**Product: 75 mm class ducted FPV quadcopter**

**Who and why**
- Pilots who fly by video indoors and in small gardens, near people and furniture.
- Middle-priced: cost matters, but flight comes first.
- 50,000 a year.

**Targets**
- At most 125 x 125 mm in plan, 45 mm high and 35 g without pack.
- Carries 19 g: a 14 g pack and 5 g to spare.
- Full thrust at least twice the loaded weight.
- 6.5 minutes a flight, at a mean 19 W from 3.7 V.
- Propeller tips shielded all round.
- Survives a 2 m fall onto a hard floor.
- Camera looks level when the craft flies 30 degrees nose down.
- Pack changed by hand; propellers changed without undoing a screw.
- Its look can be renewed each season without touching load-bearing parts.

**Must fit**
- One-cell stick pack, 550 to 580 mAh, 16 x 7 x 65 mm, with BT2.0 plug (9 A, 15 A in bursts).
- Class spares: 45 mm propellers on 1.5 mm shafts; motors on three M1.4 screws, 6.6 mm circle; flight boards on a 26 mm square.
- Micro camera, 14 mm wide, M7 lens.
- 2.4 GHz control, 5.8 GHz analogue video.

**Environment**
- 0 to 40 °C, dry or humid air, no rain.

**Maker**
- A model-aircraft firm with its own moulding, machining, presswork, winding and electronics assembly, and suppliers for castings, sheet metal, rubber, printing, coatings and standard parts.

## Design

## What 48.8 grams asks of four rotors

I aim for 29.8 g dry. With the 19 g payload the craft weighs 48.8 g, so each rotor hovers at 12.2 g, or 0.12 N. Twice the weight needs 24.4 g from each.

The fall sets the structure: 0.0488 kg x 9.81 x 2 m = 0.96 J. Thrust hardly loads it. The energy budget is tight: 3.7 V x 0.55 Ah = 2.0 Wh, which 19 W empties in 6.4 minutes.

## Arranging rotors, board and pack

| Choice | Taken | Alternative | Why the alternative loses |
|---|---|---|---|
| Guard spacing | Motor axes 57.1 mm apart, 80.8 mm on the diagonal | Guards touching, axes 52.2 mm apart | A board post's axis would stand 2.4 mm from the guard's skirt; its damper needs 2.6 mm |
| | | Spread to the 125 mm limit | Longer ties and leads, with no more thrust |
| Pack | Under the board, lengthwise | On the canopy | Its centre is 24 mm from the propeller plane instead of 13.5 mm, which slows pitch and roll |
| Structure | One moulded frame | Four guards screwed to a plate | Eight screws alone add 0.8 g, and each joint can work loose |
| Drive | Direct, 22,000 rpm/V | Direct, 12,000 rpm/V | Runs out at 44,400 rpm unloaded, below the 45,000 rpm wanted under load |

## Propeller and motor as one sum

The three-bladed propeller has 28 mm pitch over its outer half. I estimate that it absorbs the motor's 6 A peak at 45,000 rpm.

- Torque per amp is 60 / (2π x 22,000) = 0.43 mN m. That gives 2.2 mN m at 5 A lasting and 2.6 mN m at 6 A.
- Back-EMF at 45,000 rpm is 2.05 V, which leaves 1.65 V of the cell to drive the current.
- Shaft power is 2.6 mN m x 4,712 rad/s = 12 W. I expect 37 to 60 g of thrust from it, still to be tested.

The stator is 11 mm across, with nine teeth. It is a stack of six 0.35 mm sheets. Twelve magnets turn round it with a 0.2 mm air gap. Two 1.5 x 4 x 2 mm ball bearings sit either side of a shoulder in the base. Thrust pulls the shaft up against a clip and shim under the lower bearing. The shaft's flange stops the bell and leaves 0.1 mm of end play.

The balance limit is 0.002 g mm, which at 45,000 rpm shakes the motor with only 0.04 N. The propeller's imbalance and the bearings' play add to that, and are to be measured.

## Guarding the tips

The guard's bore is 47.8 mm, so a 45 mm propeller has 1.4 mm round it. The ring spans 16.1 to 20.5 mm above the floor, and the tips run inside that height.

Six struts, 1.6 mm wide, slope down to each motor seat. A thrust of 0.6 N shared by six struts, which reach out 17.7 mm, bends each by less than 5 MPa, so the crash governs. The motor's leads leave between the two inner struts.

The blades stand high on the hub, 2.4 mm above the struts at the tip. I expect the swept tips to sink by about 1.1 mm at full speed.

## Holding a pack without warping the guards

Two rails stand about 16.3 mm apart. A sprung bed under the pack and two shoes above it leave 6.1 mm for its 7 mm height, so the bed yields 0.9 mm. I estimate 15 N of grip when new; what creep leaves of it is to be tested. The cradle hangs from the front and rear posts alone, which keeps that force out of the guards. Lugs under the front guards stop the pack's end.

## Board, camera and radio

The main board is a hollow-sided diamond between the guards. It rides on four silicone dampers, squeezed 0.2 mm at each flange.

The canopy stands on three of the posts. The fourth, at the nose, has its own screw, driven before the camera covers it. The camera is pressed up against ribs in the canopy by a sprung mount, at 30 degrees. Brow and wing are separate clip-on trim, so a new look needs only two small moulds.

The video antenna leaves through a tube at the rear. Its sleeve and tip are 12 mm each, about a quarter wave at 5.8 GHz. The receiver has a 31 mm wire, a quarter wave at 2.4 GHz. Both bands are served; their range is untested.

The battery leads, 1.7 mm thick, pass through the 2.2 mm between the rear shoe and the bar above it. The camera's lead lies in a loop, so that the canopy can be lifted to unplug it.

## How 50,000 sets are made

| Piece | Material | Process and what it asks |
|---|---|---|
| Frame | PP, impact copolymer | Injection moulded; stepped parting, drafted ribs |
| Canopy | PP, impact copolymer | Injection moulded; slides for lens and tube |
| Brow, wing, camera mount | PP | Injection moulded; parting follows each curve |
| Propellers, two hands | PA6 | Injection moulded; 0.35 mm trailing edge so that it fills |
| Dampers | Silicone | Compression moulded; the lower flange must strip out |
| Motor base | Aluminium 6061-T6 | Turned, both bearing seats in one chucking; milled, tapped, anodised |
| Bell | Aluminium 6061-T6 | Turned, bore and spigot in one chucking; milled, anodised |
| Flux ring | Steel 11SMnPb30 | Turned from tube, nickel plated |
| Shaft | Stainless steel 420 | Cold headed, grooved, hardened, ground |
| Stator sheets | Electrical steel M270-35A | Stamped, baked into a stack |
| Main and terminal boards | FR4 | Etched and routed |

Bearings, magnets, clips, shims, screws, connectors, antenna and camera are bought. The stator is coated with epoxy, then wound in-house. Whether winding and moulding keep up with 200,000 motors and 50,000 frames a year must be worked out from cycle times.

## Building and mending it

1. Press the bearings into the base; bond on terminal board and stator.
2. Press the shaft into the bell, add ring and magnets, and balance. Slide this rotor in by hand; add shim and clip.
3. Screw the motors to the frame from below.
4. Lower the board with its dampers over the posts, slip in the battery lead, drive the front screw and solder the motors' leads to the board from above.
5. Build the camera and trim into the canopy, connect camera and antenna, and drive three screws.
6. Press on the propellers last, backing each shaft from below.

The service socket under the board is reached with the pack out. A fork fits the 1 mm gap between bell deck and propeller hub.

## Verdicts, and what stays open

| Target | Verdict |
|---|---|
| 125 x 125 mm | Met: 109.3 x 109.3 mm |
| 45 mm high | Met: 39 mm, at the brow |
| 35 g dry | To be weighed; I aim for 29.8 g |
| 19 g payload, thrust twice the weight | To be tested; the estimate gives 3 to 4.9 times at 6 A a motor. Thrust goes with power to the two-thirds, so the battery plug's 15 A leaves 2.2 to 3.6 times, and its lasting 9 A only 1.6 to 2.6. Must twice the weight last? If the buyer says so, the propeller must give more thrust per watt |
| 6.5 minutes at 19 W | Missed with a 550 mAh pack: 6.4 minutes if fully emptied. A 580 mAh pack gives 6.8. The mean draw is to be tested, and so is what the pack yields at that draw and at 0 °C. The full flight takes 19 W x 6.5 / 60 / 3.7 V = 556 mAh, so it's sold with the 580 mAh pack, which lands with only 24 mAh left. Would the buyer take a shorter flight to spare the cell? |
| Tips shielded | Met all round: tips at 18.1 to 19.4 mm, ring from 16.1 to 20.5 mm |
| 2 m fall | To be tested |
| Level view at 30 degrees | Met: camera 30 degrees up, 30 - 30 = 0 |
| Pack by hand | To be tested: there is no fastener, but the force to slide the pack is only estimated |
| Propellers without screws | Met: press fit; the pull-off force, and whether the lower bearing stands a hand's pull, are to be tested |
| Renewable look | Met: brow and wing clip on |
| Class spares, pack and camera | Met for the given sizes: 1.5 mm shafts, three M1.4 on 6.6 mm, posts on a 26 mm square, 16.2 mm at the narrowest for the 16 mm pack, 14.1 mm for the 14 mm camera; whether other propellers' blades clear the struts, and other boards' plugs the pack, is to be tested |
| 0 to 40 °C, humid air | To be tested, above all the propellers' grip |
| Middle price | Not costed: parts, tooling and labour must be summed first |

- **Battery plug:** four motors at 6 A can draw 24 A, above its 15 A burst rating. Full throttle on all four is limited: the board's program holds the cell's current to 15 A in bursts and 9 A lasting, at the cost of thrust in long climbs.
- **Motor leads:** in a hover each motor's leads carry about 1.5 A, against 1 A listed for each contact of the plug usual in the class, which would rely on the propellers' wash. The leads are soldered to the board instead; changing a motor or the board takes a soldering iron, and a spare motor's plug is cut off first.
- **Strut gap:** I estimate little more than 1 mm at full speed and 0.5 mm in a hard flip. It must be measured at speed; if blades touch, they need stiffening.
- **Stator heat:** six pole pairs at 45,000 rpm make 4.5 kHz, for which 0.35 mm sheet is thick. The iron loss must be worked out, and thinner sheet taken if the magnets would pass 120 °C.
- **Canopy:** it has no front foot, and its side arms are slender. Their stress in the fall must be calculated, and the arms thickened if it's too high.
- **No fuse:** pulling the plug is the only isolation. That is usual in the class, but a short can set the cell alight. Will the buyer have a fuse in the battery lead, which the model lacks? The instructions must tell the pilot to pull the plug after every landing or crash.

design.py (build123d, millimetres) builds the pieces and their assembly, and ends with product, the parts list, where each made piece names the folder of its shop programs. Its other words: bodies: what moves as one, the first standing still; joins: how the copies of a body hold; joints: a tree, each at 0 in the pose drawn; flexible: thin and springy; cables: drawn only; order: each copy with the way it comes from, and how far; show: about six seconds of the product at work; yearly: how many are made in a year; spec: the ratings, loads, sizes and flows of such a product; drives: what moves each axis; tools: tool points with their payload; balances: it walks, flies, swims or balances; tolerances: datums, sizes and fits that matter, by piece. Part 1 of 2:

FILE: design.py
"""Ducted 1S FPV whoop quadcopter, dry (no pack in the slot). x right, y to the nose, z up; it stands on its battery cradle."""

import functools
import math

from build123d import *


DIAGONAL = 80.8
ARM = DIAGONAL / 2 / math.sqrt(2)
ON_FLOOR = (Align.CENTER, Align.CENTER, Align.MIN)
QUARTERS = (0, 90, 180, 270)

# Ducts and struts
DUCT_BORE_R, DUCT_LIP_R, DUCT_SKIRT_R = 23.9, 26.1, 24.8
DUCT_TOP, DUCT_LIP_Z, DUCT_THROAT_Z, DUCT_WAIST_Z, DUCT_LOW = 20.5, 19.8, 18.7, 17.5, 16.1
STRUT_ANGLES = (36, 77, 158.5, 199.5, 279, 318)  # in the front left duct; the others are its mirror images
STRUT_W, STRUT_ROOT_R, STRUT_DEPTH = 1.6, 7.0, 1.6
SEAT_TOP, SEAT_T, SEAT_R, SEAT_BORE = 6.8, 1.4, 5.0, 3.9
LEAD_ANGLE = 300  # the front left motor's leads leave between its two inner struts
MOTOR_PCD, MOTOR_HOLE_ANGLES = 6.6, (60, 180, 300)  # 1102 motor mount: three M1.4 on 6.6, angles from the leads
MOTOR_SCREW_D, MOTOR_SCREW_PITCH, MOTOR_SCREW_L, MOTOR_SCREW_CLEAR = 1.4, 0.3, 3.0, 1.6

# Ties and posts
OUTER_TIE_AT, TIE_R, TIE_W = 38.2, 11.0, 1.2
INNER_TIE_AT, EYELET_AT, EYELET_D, EYELET_BORE, EYELET_BLEND = 24.5, 23.75, 2.8, 1.0, 0.8
TIE_TOP, TIE_LOW = 20.3, 18.1
POST_SQUARE = 26.0  # whoop board pattern, 26 x 26, turned 45 degrees
POST_AT = POST_SQUARE / math.sqrt(2)
POST_D, POST_PILOT, SHOULDER_D = 2.8, 1.1, 4.8
BAR_LOW, BAR_TOP, BAR_W = 12.4, 13.9, 1.3
RIB_DRAFT = 0.6

# Cradle: a 1S 550 to 580 mAh stick pack, 16 x 7 x 65, slides in from the rear, and a sprung bed presses it up against two flat shoes.
# It hangs from the front and rear posts alone, so that its grip doesn't warp the ducts
PACK_W, PACK_H, PACK_L, PACK_PLAY = 16.0, 7.0, 65.0, 0.1
RAIL_W, RAIL_H, RAIL_TO, LEG_W, FLARE, FLARE_L = 1.6, 3.5, 9.8, 3.0, 0.7, 1.5
RAIL_AT = (PACK_W + PACK_PLAY + RAIL_W) / 2
STRAP_T, STRAP_W, STRAP_PITCH, STRAP_LOW = 1.0, 3.8, 5.2, 0.4
BED_W, BED_Z, BED_TRAVEL, CREST_AT, TONGUE_AT, TONGUE_TIP = 6.0, 2.6, 0.9, -2.5, -8.2, -9.3
SHOE_Z, SHOE_T, SHOE_FROM, SHOE_TO = BED_Z - BED_TRAVEL + PACK_H, 1.5, 14.0, 17.4
HORN_AT, HORN_RISE, HEEL_RISE, SLEEVE_D, SLEEVE_BORE = 10.0, 2.3, 2.6, 5.0, 2.8
SHOE_PLAN = [(3.9, SHOE_TO), (5.7, SHOE_FROM), (RAIL_AT + 0.6, RAIL_TO - 0.1), (RAIL_AT + 0.6, 7.9), (6.2, 7.9), (4.5, 10.5), (3.7, 12.5), (1.0, 15.2)]  # the USB plug passes between the horns
STOP_LOW, STOP_L, STOP_R = 5.4, 6.0, 25.2

# Board and dampers
BOARD_T, BOARD_EDGE_R, BOARD_TIP = 1.0, 27.4, 1.6
DAMPER_D, DAMPER_WAIST, DAMPER_FLANGE, NOTCH_MOUTH = 5.2, 4.0, 1.2, 3.2
DAMPER_SQUEEZE, DAMPER_GRIP = 0.2, 0.1  # each flange, between the post's shoulder and what its screw holds; on the post and in the notch
BOARD_LOW = BAR_TOP + DAMPER_FLANGE
BOARD_TOP = BOARD_LOW + BOARD_T
POST_TOP = BOARD_TOP + DAMPER_FLANGE
MOTOR_PADS_AT, MOTOR_PADS_TURN = (13.9, 4.2), 31  # front right motor's middle pad
PLUG_GRIP = 0.04
SH_PITCH, SH_DEPTH, SH_HEIGHT, SH_OFFSET = 1.0, 2.9, 4.25, 0.45  # JST SH, top entry
BOARD_TURN, COAX_OFFSET = 45, 0.475  # the next places lie along the board's sides, each with its turn
CAMERA_SOCKET_AT, USB_SOCKET_AT, ANTENNA_SOCKET_AT, RECEIVER_PAD_AT = (-7.05, -2.55, 90), (7.95, 7.85, 90), (7.95, 11.2, 90), (-8.3, 7.0, 0)
BATTERY_PADS, BATTERY_HOLE = {"plus": (-1.7, -11.9), "minus": (-4.6, -11.9)}, 1.6

# Motor, heights from the underside of its base
SHAFT_D, SHAFT_LOW, SHAFT_TOP, SHAFT_CHAMFER, SHAFT_FLANGE_D = 1.5, -1.4, 12.8, 0.15, 2.1
JOURNAL_D = 1.49  # under the flange the shaft slides in its bearings, whose bores are 1.5 +0/-0.008 (ISO 492)
GROOVE_D, GROOVE_W, CLIP_T, SHIM_T = 1.2, 0.4, 0.3, 0.2  # DIN 6799 size 1.2
GROOVE_TOP = GROOVE_W - CLIP_T - SHIM_T
BEARING_D, BEARING_W, BEARING_SEAT = 4.0, 2.0, 3.99  # 681XZZ, 1.5 x 4 x 2, shielded on both sides
BALL_CIRCLE, BALL_D, RACE_PLAY = 2.75, 0.6, 0.01
BASE_D, BASE_T, TUBE_D, TUBE_BORE, COLLAR_D = 9.2, 1.8, 4.96, 3.4, 5.3
LEAD_IN = 0.1
SCALLOP_R, SCALLOP_AT, SCALLOP_ANGLES = 3.0, 6.3, (120, 240)
TAB_FROM, TAB_TO, TAB_W, TAB_T, TAB_LOW = 3.0, 7.8, 4.9, 0.8, 0.85
LEAD_D, LEAD_PITCH, LEAD_HOLE, LEAD_PAD_AT, WINDING_PAD_AT = 0.8, 1.35, 0.8, 6.7, 5.35
STATOR_D, STATOR_BORE, STATOR_LOW, SHEET_T, SHEETS, TEETH = 11.0, 5.0, 3.3, 0.35, 6, 9
YOKE_R, TOOTH_W, POLE_AT, POLE_W, SLOT_CORNER = 3.15, 0.9, 4.9, 2.9, 0.18
STACK = SHEETS * SHEET_T
STATOR_TOP, STATOR_MID = STATOR_LOW + STACK, STATOR_LOW + STACK / 2
COAT_T, COAT_FROM, COIL_T = 0.1, 2.75, 0.55
POLES, AIR_GAP, MAGNET_W, MAGNET_H, MAGNET_PLAY = 12, 0.2, 2.4, 2.4, 0.1
MAGNET_TOP = STATOR_MID + MAGNET_H / 2
BELL_D, RING_BORE, RING_LOW, RING_LEAD_IN = 13.8, 13.0, MAGNET_TOP - MAGNET_H, 0.15
DECK_LOW, RING_TOP, DECK_TOP, PETAL_TOP, BELL_TOP = 6.5, 6.9, 7.2, 7.5, 8.5
BELL_BORE, BELL_HUB_D, SPIGOT_D, SPIGOT_BORE, COMB_LOW, END_PLAY = 1.48, 3.6, RING_BORE + 0.02, 11.5, MAGNET_TOP - 0.5, 0.1
SHAFT_FLANGE_LOW = STATOR_TOP + END_PLAY
PETAL_FROM, PETAL_TO, PETAL_W, PETAL_RIM, WINDOW_R, RIM_R = 2.3, 6.0, 3.1, 0.55, 5.5, 5.0
PETAL_LEAD = 48.5  # from a blade's trailing edge to the next petal

# Propeller: 45 mm, washed out at the root; its pitch of 28 mm takes the motor's 6 A at 45,000 rpm
PROP_D, HUB_D, HUB_H, BLADES = 45.0, 5.0, 4.4, 3
HUB_BORE, HUB_GRIP, HUB_RELIEF = 1.43, 2.0, 1.6  # tight still when the nylon has swollen; only the top of the bore grips, so that a hand draws it off
# The blades stand high on the hub: at speed their swept tips sink toward the struts
BLADE_ROWS = [  # span, trailing and leading edge in plan, their heights, thickness, camber
    (1.2, -1.3, 1.8, 2.1, 3.7, 1.05, 0.05),
    (3.0, -1.2, 3.35, 1.8, 4.0, 1.05, 0.1),
    (5.0, -1.0, 5.0, 1.6, 4.3, 1.0, 0.12),
    (7.5, -0.85, 6.45, 1.45, 4.6, 0.95, 0.15),
    (10.0, -0.85, 7.0, 1.45, 4.65, 0.9, 0.16),
    (12.5, -1.0, 6.95, 1.75, 4.55, 0.88, 0.16),
    (15.0, -1.2, 6.3, 2.15, 4.4, 0.84, 0.15),
    (17.5, -1.45, 5.25, 2.5, 4.2, 0.8, 0.13),
    (20.0, -1.75, 3.95, 2.8, 4.05, 0.74, 0.11),
    (22.6, -2.15, 2.35, 3.0, 3.9, 0.66, 0.09),
]
NOSE_FULL, BELLY_AT, BELLY_FULL = 0.55, 0.6, 0.7  # the aerofoil's control points, as shares of thickness and chord
BLADE_EDGE, BLADE_LEAD = 0.35, 5  # angle from the trailing edge to the span line; the land at that edge is the thinnest that fills
# name, side in x and y, spin (1 anticlockwise from above), angle of a trailing edge
ROTORS = [("front left", -1, 1, 1, 63.5), ("front right", 1, 1, -1, 116.5), ("rear right", 1, -1, 1, 3.5), ("rear left", -1, -1, -1, 171.5)]

# Canopy
WALL, SKIRT_Z, FOOT_D, FOOT_T, FOOT_HOLE = 0.8, 21.0, 6.3, 0.8, 1.6
CANOPY_LOW, CANOPY_HIGH = 16.5, 37.5
LOW_PLAN = [(0, 18.1), (4.2, 18.0), (6.9, 17.4), (8.9, 15.7), (10.9, 13.2), (12.8, 8.2), (13.3, 4.5), (12.9, 1.0), (11.7, -3.0), (9.3, -8.5), (6.9, -12.6), (4.2, -15.2), (0, -16.1)]
HIGH_PLAN = [(0, 15.0), (3.3, 14.8), (5.4, 14.1), (7.1, 12.8), (8.3, 10.9), (8.9, 7.5), (8.9, 4.0), (8.8, 0.8), (8.4, -2.4), (7.0, -5.5), (5.3, -7.4), (3.1, -8.0), (0, -8.1)]
ROOF_Z, ROOF_R, ROOF_SLOPE, ROOF_EDGE = 34.9, 40.0, 7.5, 0.9
RIDGE_H, RIDGE_W, RIDGE_FALL, RIDGE_TO = 0.4, 8.0, 10, 13.0  # the crease along the roof, which fades out under the brow
DIMPLE = [(FOOT_D / 2 - 0.15, POST_TOP), (3.3, POST_TOP + 0.9), (7.6, SKIRT_Z)]  # the underside round each foot: radius, height
ARM_TOP = SKIRT_Z + 1.7
CUP = [(2.3, POST_TOP + FOOT_T), (2.4, POST_TOP + 2.7), (3.2, POST_TOP + 2.7), (7.3, ARM_TOP)]  # the upper side of the two side feet
CHEEK_PLAN, CHEEK_RISE = [(3.1, -POST_AT), (3.7, -14.0)], 4.6  # two cheeks tie the rear foot to the shell
ARM_PLAN = [(POST_AT + 0.4, 3.1), (12.0, 7.5), (10.5, 7.5), (10.5, -3.6), (11.3, -3.6), (15.5, 2.7), (16.2, 1.0), (POST_AT, 0)]
SPINE_W, SCOOP_FROM, SCOOP_Z, SCOOP_FALL, SCOOP_SLOPE = 9.2, -2.2, 31.5, 22, 14
OVAL_AT, OVAL_L, OVAL_W = -7.7, 4.9, 1.4
CAMERA_TILT, LENS_AT, LENS_HOLE, LENS_HOLE_Z = 30, (0, 18.5, 31.0), (11.7, 12.4), 29.3
TUBE_TILT, TUBE_AT, TUBE_MOUTH_D, TUBE_OUTER_D, TUBE_INNER_D, TUBE_L = 30, (0, -13.8, 29.0), 11.4, 12.9, 9.8, 8.0
EAR_AT, EAR_Z, EAR_T, BOSS_D, EAR_PILOT_L = (8.6, 2.6), 27.5, 1.2, 2.8, 5.7  # camera mount's screws
BED_PRESS = 0.2  # the mount's bed springs by so much, and presses the camera up against the canopy's ribs
CLAW_H, BACKSTOP_X, BACKSTOP_Y, LUG_TO, LUG_H = 1.0, 8.2, 8.5, 9.8, 3.2  # claws behind the camera and ribs behind its mount take a knock on the lens
BROW_Z, BROW_R, BROW_SLOPE, VENT_EDGE = 39.4, 19.0, -3, 5.65
WING_T, WING_FRONT, WING_BACK, WING_CREASE, WING_TAPER = 1.2, 1.8, -1.15, -4.1, 3
HOOK_L, HOOK_T, HOOK_BARB, HOOK_LEAN, HOOK_PLAY, HOOK_DRAFT = 3.0, 0.85, 0.35, 0.05, 0.1, 3  # the trim's snap hooks
BROW_HOOK_Y, BROW_HOOK_Z, BROW_HOOK_W, WING_HOOK_Z, WING_HOOK_W = 11.5, 34.3, 2.8, 32.3, 4.0
BROW_FEET, BROW_FOOT_D, BROW_SOCKET_D = [(3.1, 13.0), (6.4, 8.9)], 1.1, 1.3  # right side
CAMERA_BODY, CAMERA_BODY_FRONT, CAMERA_L = (14.0, 11.0, 4.0), -8.0, 13.6  # 1/3 inch micro camera, M7 lens
LENS_D, LENS_RING_D = 10.0, 11.2
SCREW_D, SCREW_L, SCREW_HEAD_D = 1.4, 4.0, 4.0  # washer-head thread-forming screw

# Battery lead: BT2.0 plug, angled
PLUG_END, PLUG_BLOCK, PLUG_NOSE, PLUG_PITCH = -46.7, (7.6, 4.2, 7.4), (5.4, 7.1, 3.4), 2.2

# Video antenna: a sleeve dipole, whose sleeve and bare tip are each a quarter wave at 5.8 GHz
AERIAL_FEED = (0, -1.2, -0.6)  # where they meet, from the middle of the tube's mouth
AERIAL_LEG, AERIAL_CURL = 12.0, 52  # the tip curves upward by so many degrees

LENS_PLANE = Plane(LENS_AT, (-1, 0, 0), (0, math.cos(math.radians(CAMERA_TILT)), math.sin(math.radians(CAMERA_TILT))))
TUBE_PLANE = Plane(TUBE_AT, (1, 0, 0), (0, -math.cos(math.radians(TUBE_TILT)), math.sin(math.radians(TUBE_TILT))))
FEET = [(POST_AT, 0), (-POST_AT, 0), (0, -POST_AT)]
BROW_HOOKS = [Location((VENT_EDGE, BROW_HOOK_Y, BROW_HOOK_Z), 180), Location((-VENT_EDGE, BROW_HOOK_Y, BROW_HOOK_Z))]
WING_HOOKS = [Location((0, WING_FRONT, WING_HOOK_Z), 90), Location((0, WING_BACK, WING_HOOK_Z), -90)]


def both(x, y):
    return [(x, y), (-x, y)]


def mirrored(half):
    """A closed outline from its right half."""
    return half + [(-x, y) for x, y in half[::-1] if x]


def turned(points):
    """A body of revolution about z from (radius, height) corners."""
    with BuildPart() as body:
        with BuildSketch(Plane.XZ):
            Polygon(*points, align=None)
        revolve(axis=Axis.Z)
    return body.part


# ---------------------------------------------------------------- frame


def rib(outline, width, top, corner=0.0, draft=RIB_DRAFT):
    """A rib in the plane XZ, so wide at the height top, and drafted downward."""
    low = min(z for _, z in outline) - 1
    lean = math.tan(math.radians(draft))
    with BuildPart() as web:
        with BuildSketch(Plane.XZ) as side:
            Polygon(*outline, align=None)
            if corner:
                fillet(side.vertices().filter_by(lambda v: v.Y < low + 6), corner)
        extrude(amount=width, both=True)
        with BuildSketch(Plane.YZ):
            Polygon(*mirrored([(width / 2 - lean * (top - low), low), (width / 2 + lean, top + 1)]), align=None)
        extrude(amount=2 * ARM, both=True, mode=Mode.INTERSECT)
    return web.part


def strut():
    """A straight strut along x, from the seat up into the ring."""
    with BuildPart() as bar:
        for r, top, depth in ((STRUT_ROOT_R, SEAT_TOP, SEAT_T), (DUCT_SKIRT_R - 0.15, DUCT_LOW + STRUT_DEPTH / 2, STRUT_DEPTH)):
            with BuildSketch(Plane.YZ.offset(r)) as section:
                with Locations((0, top - depth / 2)):
                    Rectangle(STRUT_W, depth)
                chamfer(section.vertices(), 0.25)
        loft(ruled=True)
    return bar.part


def duct():
    """The front left duct about its own axis: ring with a flared mouth, six struts and the motor seat."""
    with BuildPart() as guard:
        with BuildSketch(Plane.XZ):
            with BuildLine():
                Polyline((DUCT_BORE_R + 0.05, DUCT_THROAT_Z), (DUCT_BORE_R, DUCT_LOW), (DUCT_SKIRT_R, DUCT_LOW), (DUCT_SKIRT_R + 0.05, DUCT_WAIST_Z))
                RadiusArc((DUCT_SKIRT_R + 0.05, DUCT_WAIST_Z), (DUCT_LIP_R, DUCT_LIP_Z - 0.25), 2.6)
                Line((DUCT_LIP_R, DUCT_LIP_Z - 0.25), (DUCT_LIP_R, DUCT_TOP - 0.45))
                RadiusArc((DUCT_LIP_R, DUCT_TOP - 0.45), (DUCT_LIP_R - 0.45, DUCT_TOP), -0.45)
                Line((DUCT_LIP_R - 0.45, DUCT_TOP), (DUCT_SKIRT_R, DUCT_TOP))
                RadiusArc((DUCT_SKIRT_R, DUCT_TOP), (DUCT_BORE_R + 0.05, DUCT_THROAT_Z), -2.6)
            make_face()
        revolve(axis=Axis.Z)
        with BuildSketch(Plane.XY.offset(SEAT_TOP)) as seat:
            Circle(SEAT_R)
            for angle in STRUT_ANGLES:
                Rectangle(STRUT_ROOT_R, STRUT_W, rotation=angle, align=(Align.MIN, Align.CENTER))
            fillet(seat.vertices().filter_by(lambda v: math.hypot(v.X, v.Y) < SEAT_R + 0.1), 0.9)
            Circle(SEAT_BORE / 2, mode=Mode.SUBTRACT)
            with PolarLocations(MOTOR_PCD / 2, 3, LEAD_ANGLE + MOTOR_HOLE_ANGLES[0]):
                Circle(MOTOR_SCREW_CLEAR / 2, mode=Mode.SUBTRACT)
        extrude(amount=-SEAT_T)
        bar = strut()
        add([bar.rotate(Axis.Z, angle) for angle in STRUT_ANGLES])
    return guard.part


def bridge():
    """What joins two ducts, drawn at the nose: outer tie, inner tie with its eyelet, and the board post on its bar."""
    with BuildPart() as span:
        with BuildSketch(Plane.XY.offset(TIE_LOW)) as tie:
            with Locations((0, INNER_TIE_AT - TIE_W / 2)):
                Rectangle(10, 3, align=(Align.CENTER, Align.MIN))
            with Locations((0, EYELET_AT)):
                Circle(EYELET_D / 2)
                fillet(tie.vertices().filter_by(lambda v: 1 < abs(v.X) < 2), EYELET_BLEND)
                Circle(EYELET_BORE / 2, mode=Mode.SUBTRACT)
            with Locations((0, INNER_TIE_AT + TIE_R)):  # its outer side is hollow
                Circle(TIE_R - TIE_W / 2, mode=Mode.SUBTRACT)
        with BuildSketch(Plane.XY.offset(TIE_LOW)):
            with Locations((0, OUTER_TIE_AT + TIE_R)):
                Circle(TIE_R + TIE_W / 2)
                Circle(TIE_R - TIE_W / 2, mode=Mode.SUBTRACT)
            with Locations((0, OUTER_TIE_AT)):
                Rectangle(14, 8, mode=Mode.INTERSECT)
        extrude(amount=TIE_TOP - TIE_LOW)
        hanger = [(4.9, BAR_LOW), (6.3, DUCT_LOW), (6.8, DUCT_LIP_Z + 0.2), (4.15, DUCT_LIP_Z + 0.2), (3.8, BAR_TOP)]
        with Locations((0, POST_AT)):
            add(rib(mirrored(hanger), BAR_W + 0.1, DUCT_LIP_Z))
        stay = [(POST_AT + 2, BAR_LOW), (22.2, BAR_LOW), (23.0, TIE_LOW), (23.0, TIE_TOP - 0.3), (22.0, TIE_TOP - 0.3), (21.7, BAR_TOP + 2.6), (21.3, BAR_TOP), (POST_AT + 2, BAR_TOP)]
        add(rib(stay, 1.1, DUCT_LIP_Z).rotate(Axis.Z, 90))
        with Locations((0, POST_AT)):
            add(turned([(0, BAR_LOW), (SHOULDER_D / 2, BAR_LOW), (SHOULDER_D / 2, BAR_TOP), (POST_D / 2, BAR_TOP), (POST_D / 2 - 0.04, POST_TOP - 0.25), (POST_D / 2 - 0.25, POST_TOP), (0, POST_TOP)]))
        with Locations(*both(ARM, ARM)):
            Cylinder(DUCT_SKIRT_R - 0.1, DUCT_TOP, align=ON_FLOOR, mode=Mode.SUBTRACT)
    return span.part


def under_bed(drop=0.0):
    """All that lies under the cradle's floor, or so far below its top: the straps rise from the rails to the bed, whose tongue dips to the rear."""
    edge, crest = STRAP_LOW + STRAP_T - drop, BED_Z - drop
    with BuildPart() as below:
        with BuildSketch(Plane.XZ):
            Polygon(*mirrored([(BED_W / 2, crest), (PACK_W / 2, edge), (15, edge), (15, -5)]), align=None)
        extrude(amount=15, both=True)
        with BuildSketch(Plane.YZ):
            Polygon((15, crest), (CREST_AT, crest), (TONGUE_AT, edge), (-15, edge), (-15, -5), (15, -5), align=None)
        extrude(amount=15, both=True, mode=Mode.INTERSECT)
    return below.part


def cradle():
    """Two rails, and three straps that carry the bed."""
    top = SHOE_Z + HORN_RISE + SHOE_T
    side = [(RAIL_TO - 0.4, 0), (RAIL_TO, top), (RAIL_TO - LEG_W, top), (RAIL_TO - LEG_W - 0.8, RAIL_H)]
    with BuildPart() as floor:
        with BuildSketch() as plan:
            with GridLocations(0, STRAP_PITCH, 1, 3):
                Rectangle(2 * RAIL_AT, STRAP_W)
            with Locations((0, TONGUE_TIP)):
                Rectangle(BED_W, STRAP_PITCH - TONGUE_TIP, align=(Align.CENTER, Align.MIN))
            fillet(plan.vertices().filter_by(lambda v: abs(v.X) < BED_W), 0.6)
        extrude(amount=BED_Z)
        add(under_bed(), mode=Mode.INTERSECT)
        add(under_bed(STRAP_T), mode=Mode.SUBTRACT)
        split(bisect_by=Plane((0, TONGUE_AT, STRAP_LOW + STRAP_T), z_dir=(0, 1, -2)))  # the tongue's tip is bevelled
    with BuildPart() as cage:
        with Locations(*both(RAIL_AT, 0)):
            add(rib(mirrored(side), RAIL_W, top, corner=1.5).rotate(Axis.Z, 90))
        with BuildSketch():  # the rear legs flare toward the mouth
            Polygon(*mirrored([(PACK_W / 2 + 0.15, FLARE_L - side[0][0]), (PACK_W / 2 + 0.15 + 2 * FLARE, -FLARE_L - side[0][0])]), align=None)
        extrude(amount=SHOE_Z + HORN_RISE, dir=(0, side[0][0] - RAIL_TO, top), mode=Mode.SUBTRACT)
        add(floor.part)
    return cage.part


def shoe():
    """A flat shoe on a sleeve under a post, drawn at the nose. Its two horns rise to the rails, and lead the pack's end under it."""
    with BuildPart() as pad:
        with BuildSketch() as plan:
            Polygon(*mirrored(SHOE_PLAN), align=None)
            fillet(plan.vertices().filter_by(lambda v: abs(v.X) < RAIL_AT), 0.8)
        extrude(amount=BAR_TOP)
        with BuildSketch(Plane.YZ) as side:
            sole = [(0, SHOE_Z + HORN_RISE), (HORN_AT, SHOE_Z + HORN_RISE), (SHOE_FROM, SHOE_Z), (POST_AT, SHOE_Z)]
            Polygon(*sole, *[(y, z + SHOE_T) for y, z in sole[::-1]], align=None)
            fillet(side.vertices().filter_by(lambda v: abs(v.X - SHOE_FROM) < 0.1), 3)
        extrude(amount=PACK_W, both=True, mode=Mode.INTERSECT)
        for z, d, lean in ((SHOE_Z, SLEEVE_D - 1, 0.15), (SHOE_Z + 1, SLEEVE_D, 0.15), (BAR_TOP, SLEEVE_D, 0)):  # the sleeve leans for draft
            with BuildSketch(Plane.XY.offset(z)), Locations((0, POST_AT - lean)):
                Circle(d / 2)
        loft(ruled=True)
        heel = [(POST_AT + 1.5, SHOE_Z), (POST_AT + 1.9, SHOE_Z), (22.1, SHOE_Z + HEEL_RISE), (22.2, BAR_LOW), (POST_AT + 1.5, BAR_LOW)]
        add(rib(heel, 1.1, DUCT_LIP_Z).rotate(Axis.Z, 90))
        with Locations((0, POST_AT, SHOE_Z)):
            Cone(SLEEVE_BORE / 2, SLEEVE_BORE / 2 - 0.1, BAR_LOW - SHOE_Z, align=ON_FLOOR, mode=Mode.SUBTRACT)
    return pad.part


def pack_stops():
    """Each front duct's skirt runs down in a lug, which the pack's end meets."""
    end = PACK_L / 2
    with BuildPart() as lugs:
        with Locations(*both(ARM, ARM)):
            add(turned([(DUCT_BORE_R + 0.15, STOP_LOW), (STOP_R - 0.2, STOP_LOW), (STOP_R, DUCT_LIP_Z), (DUCT_SKIRT_R - 0.25, DUCT_LIP_Z), (DUCT_BORE_R, DUCT_LOW)]))
        with BuildSketch(Plane.YZ):
            Polygon((end + 0.1, STOP_LOW), (end + 2, STOP_LOW), (end + STOP_L, DUCT_LOW), (end + STOP_L + 0.1, DUCT_LIP_Z), (end - 0.2, DUCT_LIP_Z), align=None)
        extrude(amount=PACK_W, both=True, mode=Mode.INTERSECT)
    return lugs.part


@functools.cache
def make_frame():
    with BuildPart() as frame:
        left = duct().moved(Location((-ARM, ARM)))
        front = [left, left.mirror(Plane.YZ)]
        add(front + [d.mirror(Plane.XZ) for d in front])
        span = bridge()
        add([span.rotate(Axis.Z, angle) for angle in QUARTERS])
        pad = shoe()
        add([pad, pad.rotate(Axis.Z, 180), cradle(), pack_stops()])
        with Locations((0, 0, BAR_LOW)), PolarLocations(POST_AT, 4):
            Cone(POST_PILOT / 2 - 0.03, POST_PILOT / 2 + 0.02, POST_TOP - BAR_LOW, align=ON_FLOOR, mode=Mode.SUBTRACT)
    return frame.part


# ---------------------------------------------------------------- propellers


def aerofoil(row, side):
    """Control points (y, z) from the round nose to the trailing edge, of a section's back (1), face (-1) or camber line (0)."""
    _, trail, lead, low, high, thickness, camber = row
    belly = (lead + (trail - lead) * BELLY_AT, high + (low - high) * BELLY_AT + 2.25 * camber + side * BELLY_FULL * thickness)
    return [(lead, high), (lead, high + side * NOSE_FULL * thickness), belly, (trail, low + side * BLADE_EDGE / 2)]


@functools.cache
def make_propeller_ccw():
    with BuildPart() as blade:
        for row in BLADE_ROWS:
            with BuildSketch(Plane.YZ.offset(row[0])):
                with BuildLine():
                    back, face = Bezier(*aerofoil(row, 1)), Bezier(*aerofoil(row, -1))
                    Line(back @ 1, face @ 1)
                make_face()
        loft()
        Cylinder(PROP_D / 2, 3 * HUB_H, mode=Mode.INTERSECT)
    with BuildPart() as propeller:
        Cone(HUB_D / 2 + 0.04, HUB_D / 2 - 0.04, HUB_H, align=ON_FLOOR)
        fillet(propeller.edges().sort_by(Axis.Z)[-1], 0.35)
        with PolarLocations(0, BLADES):
            add(blade.part)
        grip, relief = HUB_H - HUB_GRIP, HUB_RELIEF / 2  # pressed on the 1.5 motor shaft
        add(turned([(0, 0), (relief + 0.2, 0), (relief, 0.35), (relief, grip - 0.3), (HUB_BORE / 2, grip), (HUB_BORE / 2, HUB_H), (0, HUB_H)]), mode=Mode.SUBTRACT)
    return propeller.part


def make_propeller_cw():
    with BuildPart() as propeller:
        add(mirror(make_propeller_ccw(), Plane.XZ, mode=Mode.PRIVATE))
    return propeller.part


# ---------------------------------------------------------------- motor


def make_motor_base():
    with BuildPart() as base:
        add(turned([(BEARING_SEAT / 2 + LEAD_IN, 0), (BASE_D / 2, 0), (BASE_D / 2, BASE_T), (COLLAR_D / 2, BASE_T), (COLLAR_D / 2, STATOR_LOW), (TUBE_D / 2, STATOR_LOW),
                    (TUBE_D / 2, STATOR_TOP - LEAD_IN), (TUBE_D / 2 - LEAD_IN, STATOR_TOP), (BEARING_SEAT / 2 + LEAD_IN, STATOR_TOP), (BEARING_SEAT / 2, STATOR_TOP - LEAD_IN),
                    (BEARING_SEAT / 2, STATOR_TOP - BEARING_W), (TUBE_BORE / 2, STATOR_TOP - BEARING_W), (TUBE_BORE / 2, BEARING_W), (BEARING_SEAT / 2, BEARING_W), (BEARING_SEAT / 2, LEAD_IN)]))
        for angle in SCALLOP_ANGLES:
            with PolarLocations(SCALLOP_AT, 1, angle):
                Cylinder(SCALLOP_R, BASE_T, align=ON_FLOOR, mode=Mode.SUBTRACT)
        with Locations((TAB_FROM, 0, TAB_LOW)):  # ledge for the terminal board
            Box(BASE_D, BASE_D, BASE_T, align=(Align.MIN, Align.CENTER, Align.MIN), mode=Mode.SUBTRACT)
        with PolarLocations(MOTOR_PCD / 2, 3, MOTOR_HOLE_ANGLES[0]):
            Cylinder(MOTOR_SCREW_D / 2, BASE_T, align=ON_FLOOR, mode=Mode.SUBTRACT)
    return base.part


def lamination_outline():
    with BuildSketch() as star:
        Circle(YOKE_R)
        with PolarLocations(0, TEETH):
            Rectangle(POLE_AT, TOOTH_W, align=(Align.MIN, Align.CENTER))
        with PolarLocations(POLE_AT + 0.5, TEETH):
            Rectangle(1, POLE_W)
        Circle(STATOR_D / 2, mode=Mode.INTERSECT)
        fillet(star.vertices().filter_by(lambda v: math.hypot(v.X, v.Y) < POLE_AT + 0.1), SLOT_CORNER)
    return star.sketch


def make_lamination():
    with BuildPart() as sheet:
        extrude(lamination_outline(), SHEET_T)
        Cylinder(STATOR_BORE / 2, SHEET_T, align=ON_FLOOR, mode=Mode.SUBTRACT)
    return sheet.part


def make_stator_coat():
    """Epoxy on the slots and both ends of the stack, about its middle; bore, seat and pole faces are masked."""
    with BuildPart() as coat:
        with BuildSketch():
            add(lamination_outline())
            offset(amount=COAT_T)
            Circle(STATOR_D / 2 - COAT_T, mode=Mode.INTERSECT)
            Circle(COAT_FROM, mode=Mode.SUBTRACT)
        extrude(amount=STACK / 2 + COAT_T, both=True)
        extrude(lamination_outline(), STACK / 2, both=True, mode=Mode.SUBTRACT)
    return coat.part


def make_winding():
    """Nine coils about the middle of the coated stack, and the crossovers that link them."""
    width, height, root = TOOTH_W + 2 * COAT_T, STACK + 2 * COAT_T, YOKE_R + COAT_T + 0.1
    with BuildPart() as coil:
        with BuildSketch(Plane.YZ.offset(root)):
            RectangleRounded(width + 2 * COIL_T, height + 2 * COIL_T, COIL_T + 0.1)
            Rectangle(width, height, mode=Mode.SUBTRACT)
        extrude(amount=POLE_AT - SLOT_CORNER - root)
    with BuildPart() as winding:
        with PolarLocations(0, TEETH):
            add(coil.part)
        with Locations((0, 0, -height / 2 - 0.3)):
            Torus(root + 0.25, 0.15)
    return winding.part


def make_terminal_board():
    with BuildPart() as board:
        Box(TAB_TO - TAB_FROM, TAB_W, TAB_T, align=(Align.MIN, Align.CENTER, Align.MIN))
        with Locations((LEAD_PAD_AT - TAB_FROM, 0), (WINDING_PAD_AT - TAB_FROM, 0)):
            with GridLocations(0, LEAD_PITCH, 1, 3):
                Cylinder(LEAD_HOLE / 2, TAB_T, align=ON_FLOOR, mode=Mode.SUBTRACT)
    return board.part


def petal(grow=0.0):
    """Outline of a petal window along x."""
    half = PETAL_W / 2
    with BuildSketch() as leaf:
        Polygon((PETAL_FROM, -0.7), (PETAL_FROM + 0.7, -half), (PETAL_TO - 1.3, -half), (PETAL_TO, -0.7), (PETAL_TO, 0.7), (PETAL_TO - 1.3, half), (PETAL_FROM + 0.7, half), (PETAL_FROM, 0.7), align=None)
        fillet(leaf.vertices(), 0.8)
        if grow:
            offset(amount=grow)
    return leaf.sketch


def bell_windows():
    """The three wide windows between the petals."""
    with BuildSketch() as windows:
        Circle(WINDOW_R)
        Circle(PETAL_FROM + 0.3, mode=Mode.SUBTRACT)
        with PolarLocations(0, 3):
            add(petal(PETAL_RIM), mode=Mode.SUBTRACT)
        offset(amount=-0.55)
        offset(amount=0.55)
    return windows.sketch


def make_bell():
    bore, spigot = BELL_BORE / 2, SPIGOT_D / 2
    with BuildPart() as bell:
        add(turned([(bore, DECK_LOW + LEAD_IN), (bore + LEAD_IN, DECK_LOW), (SPIGOT_BORE / 2, DECK_LOW), (SPIGOT_BORE / 2, COMB_LOW), (spigot - RING_LEAD_IN, COMB_LOW), (spigot, COMB_LOW + RING_LEAD_IN),
                    (spigot, RING_TOP), (BELL_D / 2, RING_TOP), (BELL_D / 2, PETAL_TOP), (BELL_HUB_D / 2, PETAL_TOP), (BELL_HUB_D / 2, BELL_TOP), (bore, BELL_TOP)]))
        with BuildSketch(Plane.XY.offset(MAGNET_TOP)):  # the spigot ends in a comb, which spaces and seats the magnets
            with PolarLocations(spigot, POLES):
                Rectangle(3, MAGNET_W + MAGNET_PLAY)
        extrude(amount=-1, mode=Mode.SUBTRACT)
        with BuildSketch(Plane.XY.offset(DECK_TOP)):  # the rim lies lower than the petals
            Circle(BELL_D / 2 + 1)
            Circle(RIM_R, mode=Mode.SUBTRACT)
            with PolarLocations(0, 3):
                add(petal(PETAL_RIM), mode=Mode.SUBTRACT)
        extrude(amount=1, mode=Mode.SUBTRACT)
        with BuildSketch(Plane.XY.offset(DECK_LOW - 0.1)):
            add(bell_windows())
            with PolarLocations(0, 3):
                add(petal())
        extrude(amount=2, mode=Mode.SUBTRACT)
    return bell.part


def make_flux_ring():
    bore, height = RING_BORE / 2, RING_TOP - RING_LOW
    with BuildPart() as ring:
        add(turned([(bore, 0), (BELL_D / 2, 0), (BELL_D / 2, height), (bore + RING_LEAD_IN, height), (bore, height - RING_LEAD_IN)]))
    return ring.part


def make_magnet():
    with BuildPart() as magnet:
        with BuildSketch():
            Circle(RING_BORE / 2 - 0.02)
            Circle(STATOR_D / 2 + AIR_GAP, mode=Mode.SUBTRACT)
            Rectangle(RING_BORE, MAGNET_W, align=(Align.MIN, Align.CENTER), mode=Mode.INTERSECT)
        extrude(amount=MAGNET_H / 2, both=True)
    return magnet.part


def make_shaft():
    """The bell is pressed home on its flange, whose underside sets the end play."""
    r, journal, c, flange = SHAFT_D / 2, JOURNAL_D / 2, SHAFT_CHAMFER, SHAFT_FLANGE_D / 2
    with BuildPart() as shaft:
        add(turned([(0, SHAFT_LOW), (journal - c, SHAFT_LOW), (journal, SHAFT_LOW + c), (journal, GROOVE_TOP - GROOVE_W), (GROOVE_D / 2, GROOVE_TOP - GROOVE_W), (GROOVE_D / 2, GROOVE_TOP), (journal, GROOVE_TOP),
                    (journal, SHAFT_FLANGE_LOW), (flange, SHAFT_FLANGE_LOW), (flange, DECK_LOW), (r, DECK_LOW), (r, SHAFT_TOP - c), (r - c, SHAFT_TOP), (0, SHAFT_TOP)]))
    return shaft.part


def make_ring(bore, outside, height):
    with BuildPart() as ring:
        Cylinder(outside / 2, height, align=ON_FLOOR)
        Cylinder(bore / 2, height, align=ON_FLOOR, mode=Mode.SUBTRACT)
    return ring.part


def make_bearing_ring(inner):
    with BuildPart() as ring:
        add(make_ring(SHAFT_D, 2.25, BEARING_W) if inner else make_ring(2.3, BEARING_D, BEARING_W))
        with Locations((0, 0, BEARING_W / 2)):
            Torus(BALL_CIRCLE / 2, BALL_D / 2 + (0 if inner else RACE_PLAY), mode=Mode.ADD if inner else Mode.SUBTRACT)
    return ring.part


def make_clip():
    with BuildPart() as clip:
        with BuildSketch():
            Circle(1.45)
            Circle(GROOVE_D / 2, mode=Mode.SUBTRACT)
            Polygon((0, -0.5), (0.4, -0.5), (1.5, -0.9), (1.5, 0.9), (0.4, 0.5), (0, 0.5), align=None, mode=Mode.SUBTRACT)
        extrude(amount=CLIP_T)
    return clip.part


def make_screw(d, length, head_d, crown_d, head_h):
    """A cross-recessed screw; its head bears on z = 0."""
    with BuildPart() as screw:
        add(turned([(0, -length), (d / 2 - 0.2, -length), (d / 2, 0.3 - length), (d / 2, 0), (head_d / 2, 0), (head_d / 2, 0.3), (crown_d / 2, 0.35), (crown_d / 2 - 0.3, head_h), (0, head_h)]))
        with BuildSketch(Plane.XZ) as wing:
            Polygon(*mirrored([(0.2, 0.05), (0.38 * crown_d, head_h)]), align=None)
        for angle in (0, 90):
            add(extrude(wing.sketch, 0.22, both=True, mode=Mode.PRIVATE).rotate(Axis.Z, angle), mode=Mode.SUBTRACT)
    return screw.part


# ---------------------------------------------------------------- board, dampers and plugs


def motor_pad_places():
    """Middle pad and turn of each motor's row of three, in the order of ROTORS; its own +y points to the motor."""
    return [(sx * MOTOR_PADS_AT[0], sy * MOTOR_PADS_AT[1], -sx * sy * MOTOR_PADS_TURN + 90 * (1 - sy)) for _, sx, sy, _, _ in ROTORS]


def on_board(place, z):
    return Rot(0, 0, BOARD_TURN) * Location((*place[:2], z), place[2])


def board_outline():
    with BuildSketch() as outline:
        Rectangle(2 * (POST_AT + BOARD_TIP), 2 * (POST_AT + BOARD_TIP))
        with GridLocations(2 * ARM, 2 * ARM, 2, 2):
            Circle(BOARD_EDGE_R, mode=Mode.SUBTRACT)
        with PolarLocations(POST_AT, 4):
            Circle(DAMPER_WAIST / 2, mode=Mode.SUBTRACT)
            Rectangle(DAMPER_D, NOTCH_MOUTH, align=(Align.MIN, Align.CENTER), mode=Mode.SUBTRACT)
    return outline.sketch


def make_main_board():
    with BuildPart() as board:
        extrude(board_outline(), BOARD_T)
        with Locations(*[Location((x, y), turn) for x, y, turn in motor_pad_places()]):
            with GridLocations(LEAD_PITCH, 0, 3, 1):
                Cylinder(LEAD_HOLE / 2, BOARD_T, align=ON_FLOOR, mode=Mode.SUBTRACT)
        with Locations(*BATTERY_PADS.values()):
            Cylinder(BATTERY_HOLE / 2, BOARD_T, align=ON_FLOOR, mode=Mode.SUBTRACT)
    return board.part


def make_damper():
    """At its free size."""
    flange, bore, waist = DAMPER_FLANGE + DAMPER_SQUEEZE, (POST_D - DAMPER_GRIP) / 2, (DAMPER_WAIST + DAMPER_GRIP) / 2
    top = 2 * flange + BOARD_T
    with BuildPart() as damper:
        add(turned([(bore, 0), (DAMPER_D / 2, 0), (DAMPER_D / 2, flange), (waist, flange), (waist, top - flange), (DAMPER_D / 2, top - flange), (DAMPER_D / 2, top), (bore, top)]))
        fillet(damper.edges().filter_by(GeomType.CIRCLE).filter_by(lambda e: e.radius > DAMPER_D / 2 - 0.01 and not flange / 2 < e.center().Z < top - flange / 2), 0.5)
    return damper.part


def make_sh_socket(ways):
    with BuildPart() as socket:
        Box(ways * SH_PITCH + 2, SH_DEPTH, SH_HEIGHT, align=ON_FLOOR)
        with Locations((0, 0.2, SH_HEIGHT - 3)):
            Box(ways * SH_PITCH + 1, 1.7, 3, align=ON_FLOOR, mode=Mode.SUBTRACT)
    return socket.part


def make_camera_plug():
    """In the coordinates of its socket."""
    with BuildPart() as plug:
        with Locations((0, 0.2, SH_HEIGHT - 3)):
            Box(3 * SH_PITCH + 1 + PLUG_GRIP, 1.7, 3, align=ON_FLOOR)
        with Locations((0, 0.2, SH_HEIGHT)):
            Box(3 * SH_PITCH + 2, 2.4, 1.6, align=ON_FLOOR)
    return plug.part


def make_antenna_socket():
    with BuildPart() as socket:  # U.FL
        Box(2.6, 2.6, 0.35, align=ON_FLOOR)
        Cylinder(1.0, 1.25, align=ON_FLOOR)
    return socket.part


def make_antenna_plug():
    """In the coordinates of its socket; the cable leaves toward -y."""
    with BuildPart() as plug:
        with Locations((0, 0, 0.35)):
            Cylinder(1.35, 2.0, align=ON_FLOOR)
        with Locations((0, 0, 1.7)):
            Box(1.4, 3.0, 1.2, align=(Align.CENTER, Align.MAX, Align.CENTER))
        Cylinder(1.0 - PLUG_GRIP / 2, 1.25, align=ON_FLOOR, mode=Mode.SUBTRACT)
    return plug.part


def make_battery_plug():
    """Its back is y = 0; the nose points forward, to the pack."""
    from_back = (Align.CENTER, Align.MIN, Align.MIN)
    with BuildPart() as plug:
        Box(*PLUG_BLOCK, align=from_back)
        fillet(plug.edges(), 0.5)
        with BuildSketch(Plane.XZ.offset(-PLUG_BLOCK[1] / 2)) as nose:
            Rectangle(PLUG_NOSE[0], PLUG_NOSE[2], align=(Align.CENTER, Align.MIN))
            chamfer(nose.vertices().group_by(Axis.Y)[-1], 0.7)  # keyed against reverse polarity
        extrude(amount=-PLUG_NOSE[1] - PLUG_BLOCK[1] / 2)
        with BuildSketch(Plane.XZ.offset(-PLUG_BLOCK[1] - PLUG_NOSE[1])):
            with Locations(*both(PLUG_PITCH / 2, PLUG_NOSE[2] / 2)):
                Circle(0.7)
        extrude(amount=PLUG_NOSE[1], mode=Mode.SUBTRACT)
    return plug.part


# ---------------------------------------------------------------- canopy, trim and camera


def vault(height, radius, slope, lift=0.0, at=0.0):
    """All that lies under a barrel roof with its crown at this height over y = at, rising to the nose by slope."""
    way = Vector(0, math.cos(math.radians(slope)), math.sin(math.radians(slope)))
    with BuildPart() as roof:
        with BuildSketch(Plane((0, at, height), (1, 0, 0), -way)):
            with BuildLine():
                arc = CenterArc((0, -radius), radius + lift, 40, 100)
                Polyline(arc @ 0, ((arc @ 0).X, -height), ((arc @ 1).X, -height), arc @ 1)
            make_face()
        extrude(amount=40, both=True)
    return roof.part


@functools.cache
def hull(inset):
    """The canopy's body, or with inset the room in it."""
    with BuildPart() as body:
        for share, lean in ((0, 0), (0.5, 0.33), (1, 1)):
            plan = mirrored([(a + (c - a) * lean, b + (d - b) * lean) for (a, b), (c, d) in zip(LOW_PLAN, HIGH_PLAN)])
            across = [(Vector(plan[k - 1]) - Vector(plan[(k + 1) % len(plan)])).normalized() for k in range(len(plan))]
            points = [Vector(p) + Vector(-t.Y, t.X) * inset * (1 + 0.1 * share) for p, t in zip(plan, across)]
            with BuildSketch(Plane.XY.offset(CANOPY_LOW + share * (CANOPY_HIGH - CANOPY_LOW))):
                add(Face(Wire([Edge.make_spline(points, periodic=True, parameters=list(range(len(points) + 1)))])))
        loft()
        add(vault(ROOF_Z, ROOF_R, ROOF_SLOPE, -inset), mode=Mode.INTERSECT)
        if not inset:
            fillet(body.faces().sort_by(Axis.Z)[-1].edges(), ROOF_EDGE)
        add(scoops(inset), mode=Mode.SUBTRACT)
    return body.part


def scoops(inset):
    """The two hollows beside the spine."""
    x, z = SPINE_W / 2 - inset, SCOOP_Z - inset * 0.9
    with BuildPart() as scoop:
        with BuildSketch(Plane.XZ.offset(-SCOOP_FROM - inset * 1.05)) as section:
            Polygon((x + 0.15, z), (x + 12, z - 12 * math.tan(math.radians(SCOOP_FALL))), (x + 12, z + 10), (x - 0.6, z + 10), align=None)
            fillet(section.vertices().sort_by_distance((x, z, 0))[0], 0.6 + inset)
        extrude(amount=20, dir=(0, -math.cos(math.radians(SCOOP_SLOPE)), -math.sin(math.radians(SCOOP_SLOPE))))
        split(bisect_by=Plane((0, SCOOP_FROM + inset * 1.05, SCOOP_Z + 4), z_dir=(0, -1, 0.06)))
    return [scoop.part, scoop.part.mirror(Plane.YZ)]


def bowl(profile):
    """All that lies over a profile round a foot."""
    return turned([(0, profile[0][1]), *profile, (12, profile[-1][1]), (12, EAR_Z), (0, EAR_Z)])


@functools.cache
def under_skirt():
    """All that lies under the canopy's lower edge."""
    with BuildPart() as ground:
        Box(70, 70, SKIRT_Z, align=ON_FLOOR)
        with Locations(*FEET):
            add(bowl(DIMPLE), mode=Mode.SUBTRACT)
    return ground.part


def on_camera(up, along):
    """(y, z) of a point in the camera's middle plane."""
    point = LENS_PLANE.from_local_coords((0, up, along))
    return point.Y, point.Z


def tube():
    return turned([(0, 0), (TUBE_MOUTH_D / 2, 0), (TUBE_OUTER_D / 2, -1.8), (TUBE_OUTER_D / 2 + 0.1, -TUBE_L), (0, -TUBE_L)]).moved(TUBE_PLANE.location)


def mouth(grow=0.0):
    """The tube's mouth carried level into the canopy; it gives the bore a floor that a level slide can leave."""
    with BuildPart() as way:
        with BuildSketch(Plane.XZ.offset(20)):
            with Locations((0, TUBE_AT[2])):
                Ellipse(TUBE_INNER_D / 2 + 0.1 + grow, TUBE_INNER_D / 2 * math.cos(math.radians(TUBE_TILT)) + 0.1 + grow)
        with BuildSketch(Plane.XZ.offset(4)):
            with Locations((0, TUBE_AT[2])):
                Ellipse(TUBE_INNER_D / 2 - 0.2 + grow, TUBE_INNER_D / 2 * math.cos(math.radians(TUBE_TILT)) - 0.2 + grow)
        loft()
    return way.part

def tube_bore():
    with BuildPart() as bore:
        add(turned([(0, 1), (TUBE_INNER_D / 2 + 0.1, 1), (TUBE_INNER_D / 2 - 0.1, -TUBE_L), (0, -TUBE_L)]).moved(TUBE_PLANE.location))
        add(mouth(), mode=Mode.INTERSECT)
    return bore.part


def lens_bore(out=22.0):
    with BuildPart() as bore:
        for y in (12.0, out):
            with BuildSketch(Plane.XZ.offset(-y)):
                with Locations((0, LENS_HOLE_Z)):
                    Ellipse(LENS_HOLE[0] / 2 + (y - 16) / 60, LENS_HOLE[1] / 2 + (y - 16) / 60)
        loft()
    return bore.part


def hook_slots(wall=0.0):
    """The roof's slots for the trim's hooks, with room for them to spring back; with wall, the collars that the barbs catch under."""
    with BuildPart() as slots:
        for places, width, room in ((BROW_HOOKS, BROW_HOOK_W, HOOK_T + HOOK_BARB), (WING_HOOKS, WING_HOOK_W, WING_FRONT - WING_BACK)):
            with Locations(*places), Locations((HOOK_LEAN + wall, 0)):
                Box(room + 2 * wall, width + 0.1 + 2 * wall, HOOK_L + 1, align=(Align.MAX, Align.CENTER, Align.MIN))
    return slots.part


def brow_feet(d):
    """The brow's four feet, or their sockets in the roof: half a wall deep, they take side knocks off the hooks."""
    with BuildPart() as feet:
        with BuildSketch(Plane.XY.offset(SKIRT_Z)), Locations(*mirrored(BROW_FEET)):
            Circle(d / 2)
        extrude(amount=20)
        add(vault(BROW_Z, BROW_R, BROW_SLOPE, -WALL / 2), mode=Mode.INTERSECT)
        add(vault(ROOF_Z, ROOF_R, ROOF_SLOPE, -WALL / 2), mode=Mode.SUBTRACT)
    return feet.part


@functools.cache
def canopy_room():
    """The inside of the canopy, less the bosses and ribs that hang in it."""
    top, front = CAMERA_BODY[1] / 2, CAMERA_BODY_FRONT
    back, brim = on_camera(top, front - CAMERA_BODY[2]), on_camera(top - 1.5, front)
    stop = [(back[0] - 1.8, back[1] - CLAW_H), (back[0] - 0.15, back[1] - CLAW_H), (back[0] - 0.05, back[1]), back, on_camera(top, front), brim, (brim[0] + 0.9, brim[1])]
    with BuildPart() as tube_floor:  # the tube's wall runs on inside, and ends in a V through which the antenna rises
        with BuildSketch():
            Polygon(*mirrored([(0, -14.0), (4.2, -11.0), (8, -11.0), (8, -20)]), align=None)
        extrude(amount=CANOPY_HIGH)
        add(mouth(WALL), mode=Mode.INTERSECT)
    with BuildPart() as room:
        add(hull(WALL))
        add(tube_floor.part, mode=Mode.SUBTRACT)
        with BuildSketch(Plane.XY.offset(EAR_Z)):
            with Locations(*both(*EAR_AT)):
                Circle(BOSS_D / 2)
            with Locations(*both(EAR_AT[0] + 2, EAR_AT[1])):
                Rectangle(4, WALL)
        extrude(amount=9, taper=-0.7, mode=Mode.SUBTRACT)
        add(hook_slots(WALL), mode=Mode.SUBTRACT)
        with Locations(*both(5.3, 0)):  # two ribs that take the camera's top, and claw over both its edges
            add(rib([*stop, (stop[-1][0] + 0.2, CANOPY_HIGH), (stop[0][0] - 0.2, CANOPY_HIGH)], 0.9, CANOPY_HIGH).rotate(Axis.Z, 90), mode=Mode.SUBTRACT)
        with BuildSketch(Plane.XY.offset(SKIRT_Z)):  # two more stand behind the mount's lugs
            with Locations(*both(BACKSTOP_X + 2.5, BACKSTOP_Y - 0.1 - WALL / 2)):
                Rectangle(5, WALL)
        extrude(amount=CANOPY_HIGH - SKIRT_Z, taper=-RIB_DRAFT, mode=Mode.SUBTRACT)
    return room.part


@functools.cache
def make_canopy():
    with BuildPart() as arms:
        with BuildSketch(Plane.XY.offset(POST_TOP)):
            Polygon(*ARM_PLAN, align=None)
            with Locations((POST_AT, 0)):
                Circle(FOOT_D / 2)
        extrude(amount=ARM_TOP - POST_TOP)
        with Locations((POST_AT, 0)):
            add(bowl(CUP), mode=Mode.SUBTRACT)
        mirror(about=Plane.YZ)
    with BuildPart() as rear_foot:
        with BuildSketch(Plane.XY.offset(POST_TOP)):
            Polygon(*mirrored(CHEEK_PLAN), align=None)
        extrude(amount=FOOT_T + CHEEK_RISE)
        split(bisect_by=Plane((0, -POST_AT, POST_TOP + FOOT_T), z_dir=(0, CHEEK_RISE, -POST_AT - CHEEK_PLAN[1][1])))
        with Locations((0, -POST_AT, POST_TOP)):
            Cone(CUP[0][0], CUP[1][0], 2 * CHEEK_RISE, align=ON_FLOOR, mode=Mode.SUBTRACT)
            Cylinder(FOOT_D / 2, FOOT_T, align=ON_FLOOR)
    with BuildPart() as ridge:
        start, rise = WING_FRONT + 0.2, math.tan(math.radians(ROOF_SLOPE))
        with BuildSketch(Plane.XZ.offset(-start)):
            with Locations((0, ROOF_Z + start * rise + RIDGE_H)):
                Polygon(*mirrored([(0, 0), (RIDGE_W / 2, -RIDGE_W / 2 * math.tan(math.radians(RIDGE_FALL)))]), align=None)
        extrude(amount=RIDGE_TO - start, dir=(0, 1, rise - 1.1 * RIDGE_H / (RIDGE_TO - start)))
    with BuildPart() as canopy:
        add(hull(0))
        add([arms.part, rear_foot.part, ridge.part])
        add(tube())
        add(canopy_room(), mode=Mode.SUBTRACT)
        add(under_skirt(), mode=Mode.SUBTRACT)
        add([tube_bore(), lens_bore(), hook_slots(), brow_feet(BROW_SOCKET_D)], mode=Mode.SUBTRACT)
        with BuildSketch(Plane.XY.offset(SCOOP_Z)):
            with Locations((0, OVAL_AT)):
                SlotOverall(OVAL_L, OVAL_W)
        extrude(amount=6, mode=Mode.SUBTRACT)
        with Locations(*[(x, y, EAR_Z) for x, y in both(*EAR_AT)]):
            Cylinder(POST_PILOT / 2, EAR_PILOT_L, align=ON_FLOOR, mode=Mode.SUBTRACT)
        with Locations(*[(x, y, POST_TOP) for x, y in FEET]):
            Cylinder(FOOT_HOLE / 2, FOOT_T, align=ON_FLOOR, mode=Mode.SUBTRACT)
    return canopy.part


def hook(width):
    """A snap hook whose barb points along x, and catches under z = 0."""
    tip = HOOK_LEAN + HOOK_BARB
    return rib([(0, HOOK_L), (HOOK_LEAN, -HOOK_PLAY), (tip, -HOOK_PLAY), (tip, -0.5), (-0.05, -1.3), (-0.55, -1.3), (-HOOK_T, HOOK_L)], width, HOOK_L, draft=HOOK_DRAFT)


def make_brow():
    vents = [[(0.5, 9.3), (2.5, 9.3), (2.5, 15.9), (0.5, 16.4)], [(3.75, 9.5), (VENT_EDGE, 9.5), (VENT_EDGE, 13.9), (3.75, 15.2)], [(7.2, 9.9), (9.4, 9.9), (9.4, 11.2), (7.2, 13.3)]]
    with BuildPart() as brow:
        with BuildSketch(Plane.XY.offset(SKIRT_Z)) as plan:
            with BuildLine():
                ThreePointArc((-5.5, 15.8), (0, 17.4), (5.5, 15.8))
                ThreePointArc((-10.1, 8.6), (0, 7.8), (10.1, 8.6))
                for side in (1, -1):
                    Polyline((5.5 * side, 15.8), (10.0 * side, 11.7), (10.1 * side, 8.6))
            make_face()
            fillet(plan.vertices().filter_by(lambda v: abs(v.X) > 9), 0.8)
            with BuildSketch(mode=Mode.SUBTRACT) as slots:
                for vent in vents:
                    Polygon(*vent, align=None)
                fillet(slots.vertices(), 0.45)
                mirror(about=Plane.YZ)
        extrude(amount=20)
        add(vault(BROW_Z, BROW_R, BROW_SLOPE), mode=Mode.INTERSECT)
        add(vault(BROW_Z, BROW_R, BROW_SLOPE, -WALL), mode=Mode.SUBTRACT)
        fillet(brow.faces().filter_by(lambda f: f.normal_at().Z > 0.5)[0].outer_wire().edges(), 0.3)
        add(brow_feet(BROW_FOOT_D))
        with Locations(*BROW_HOOKS):
            add(hook(BROW_HOOK_W))
    return brow.part


def make_wing():
    outline = [(10.2, WING_FRONT), (10.65, -11.9), (9.4, -11.9), (7.1, -2.4), (5.9, WING_BACK)]
    with BuildPart() as wing:
        with BuildSketch(Plane.XY.offset(SKIRT_Z)) as plan:
            Polygon(*mirrored(outline[::-1]), align=None)
            fillet(plan.vertices().filter_by(lambda v: v.Y > -11), 1.5)
            fillet(plan.vertices().filter_by(lambda v: v.Y < -11), 0.45)
        extrude(amount=20)
        add(vault(ROOF_Z, ROOF_R, ROOF_SLOPE, WING_T), mode=Mode.INTERSECT)
        add(vault(ROOF_Z, ROOF_R, ROOF_SLOPE), mode=Mode.SUBTRACT)
        fillet(wing.faces().filter_by(lambda f: f.normal_at().Z > 0.5)[0].edges(), 0.3)
        crease = ROOF_Z + WING_CREASE * math.tan(math.radians(ROOF_SLOPE))  # the prongs thin out behind it
        add(vault(crease, ROOF_R, ROOF_SLOPE + WING_TAPER, WING_T, WING_CREASE), mode=Mode.INTERSECT)
        with Locations(*WING_HOOKS):
            add(hook(WING_HOOK_W))
    return wing.part


def mount_bed():
    """The line that the camera lies on, from the ears down its back and along its underside, as (y, z)."""
    low, back = BED_PRESS - CAMERA_BODY[1] / 2, CAMERA_BODY_FRONT - CAMERA_BODY[2]
    corner = on_camera(low, back)
    return [(EAR_AT[1] - 2, EAR_Z), (corner[0] - (EAR_Z - corner[1]) * math.tan(math.radians(CAMERA_TILT)), EAR_Z), corner, on_camera(low, CAMERA_BODY_FRONT)]


def make_camera_mount():
    """Sets the camera 30 degrees up."""
    ear, knee, corner, toe = mount_bed()
    under = [(toe[0], toe[1] - 1.05), (corner[0] - 0.35, corner[1] - 1.25), (knee[0] - 0.5, EAR_Z - EAR_T), (ear[0], EAR_Z - EAR_T)]
    cheek = CAMERA_BODY[0] / 2 + 0.05
    with BuildPart() as mount:
        with BuildSketch(Plane.YZ):
            Polygon(ear, knee, corner, toe, *under, align=None)
        extrude(amount=12, both=True)
        with BuildSketch():
            Polygon(*mirrored([(4.8, 10.2), (4.8, ear[0]), (EAR_AT[0], ear[0]), (EAR_AT[0] + 1.7, EAR_AT[1] - 0.8), (EAR_AT[0] + 1.7, EAR_AT[1] + 1), (cheek + WALL, 6.0), (cheek + WALL, 10.4), (6.2, 11.6), (5.6, toe[0])]), align=None)
            with Locations(*both(*EAR_AT)):
                Circle(FOOT_HOLE / 2, mode=Mode.SUBTRACT)
        extrude(amount=EAR_Z, mode=Mode.INTERSECT)
        for x in (cheek, -cheek - WALL):
            with BuildSketch(Plane.YZ.offset(x)):
                Polygon(knee, (10.4, corner[1] + (corner[0] - 10.4) / math.tan(math.radians(CAMERA_TILT))), (10.4, EAR_Z - 4), (8.1, EAR_Z), align=None)
            extrude(amount=WALL)
        for x in (cheek, -LUG_TO):
            with BuildSketch(Plane.YZ.offset(x)):
                with Locations((BACKSTOP_Y, SKIRT_Z)):
                    Polygon((0, 1.3), (0.8, 0), (1.4, 0), (1.35, LUG_H), (0, LUG_H), align=None)
            extrude(amount=LUG_TO - cheek)
    return mount.part


def make_camera():
    """The lens's front is z = 0, and looks along +z."""
    hanging = (Align.CENTER, Align.CENTER, Align.MAX)
    front, ring = LENS_D / 2, LENS_RING_D / 2
    with BuildPart() as camera:
        add(turned([(0, -0.7), (3.0, -0.7), (3.9, 0), (front - 0.3, 0), (front, -0.3), (front, -1.6), (ring - 0.3, -1.6), (ring, -1.9), (ring, -3.4), (3.5, -4.2), (3.5, -5.2), (4.2, -5.2), (4.2, CAMERA_BODY_FRONT), (0, CAMERA_BODY_FRONT)]))
        with Locations((0, 0, CAMERA_BODY_FRONT)):
            Box(*CAMERA_BODY, align=hanging)
            Box(8, 6, CAMERA_L + CAMERA_BODY_FRONT, align=hanging)
        with BuildSketch(Plane.XZ):
            with BuildLine():
                RadiusArc((0, -0.1), (2.6, -0.7), 5.9)
                Polyline((2.6, -0.7), (0, -0.7), (0, -0.1))
            make_face()
        revolve(axis=Axis.Z)
    return camera.part
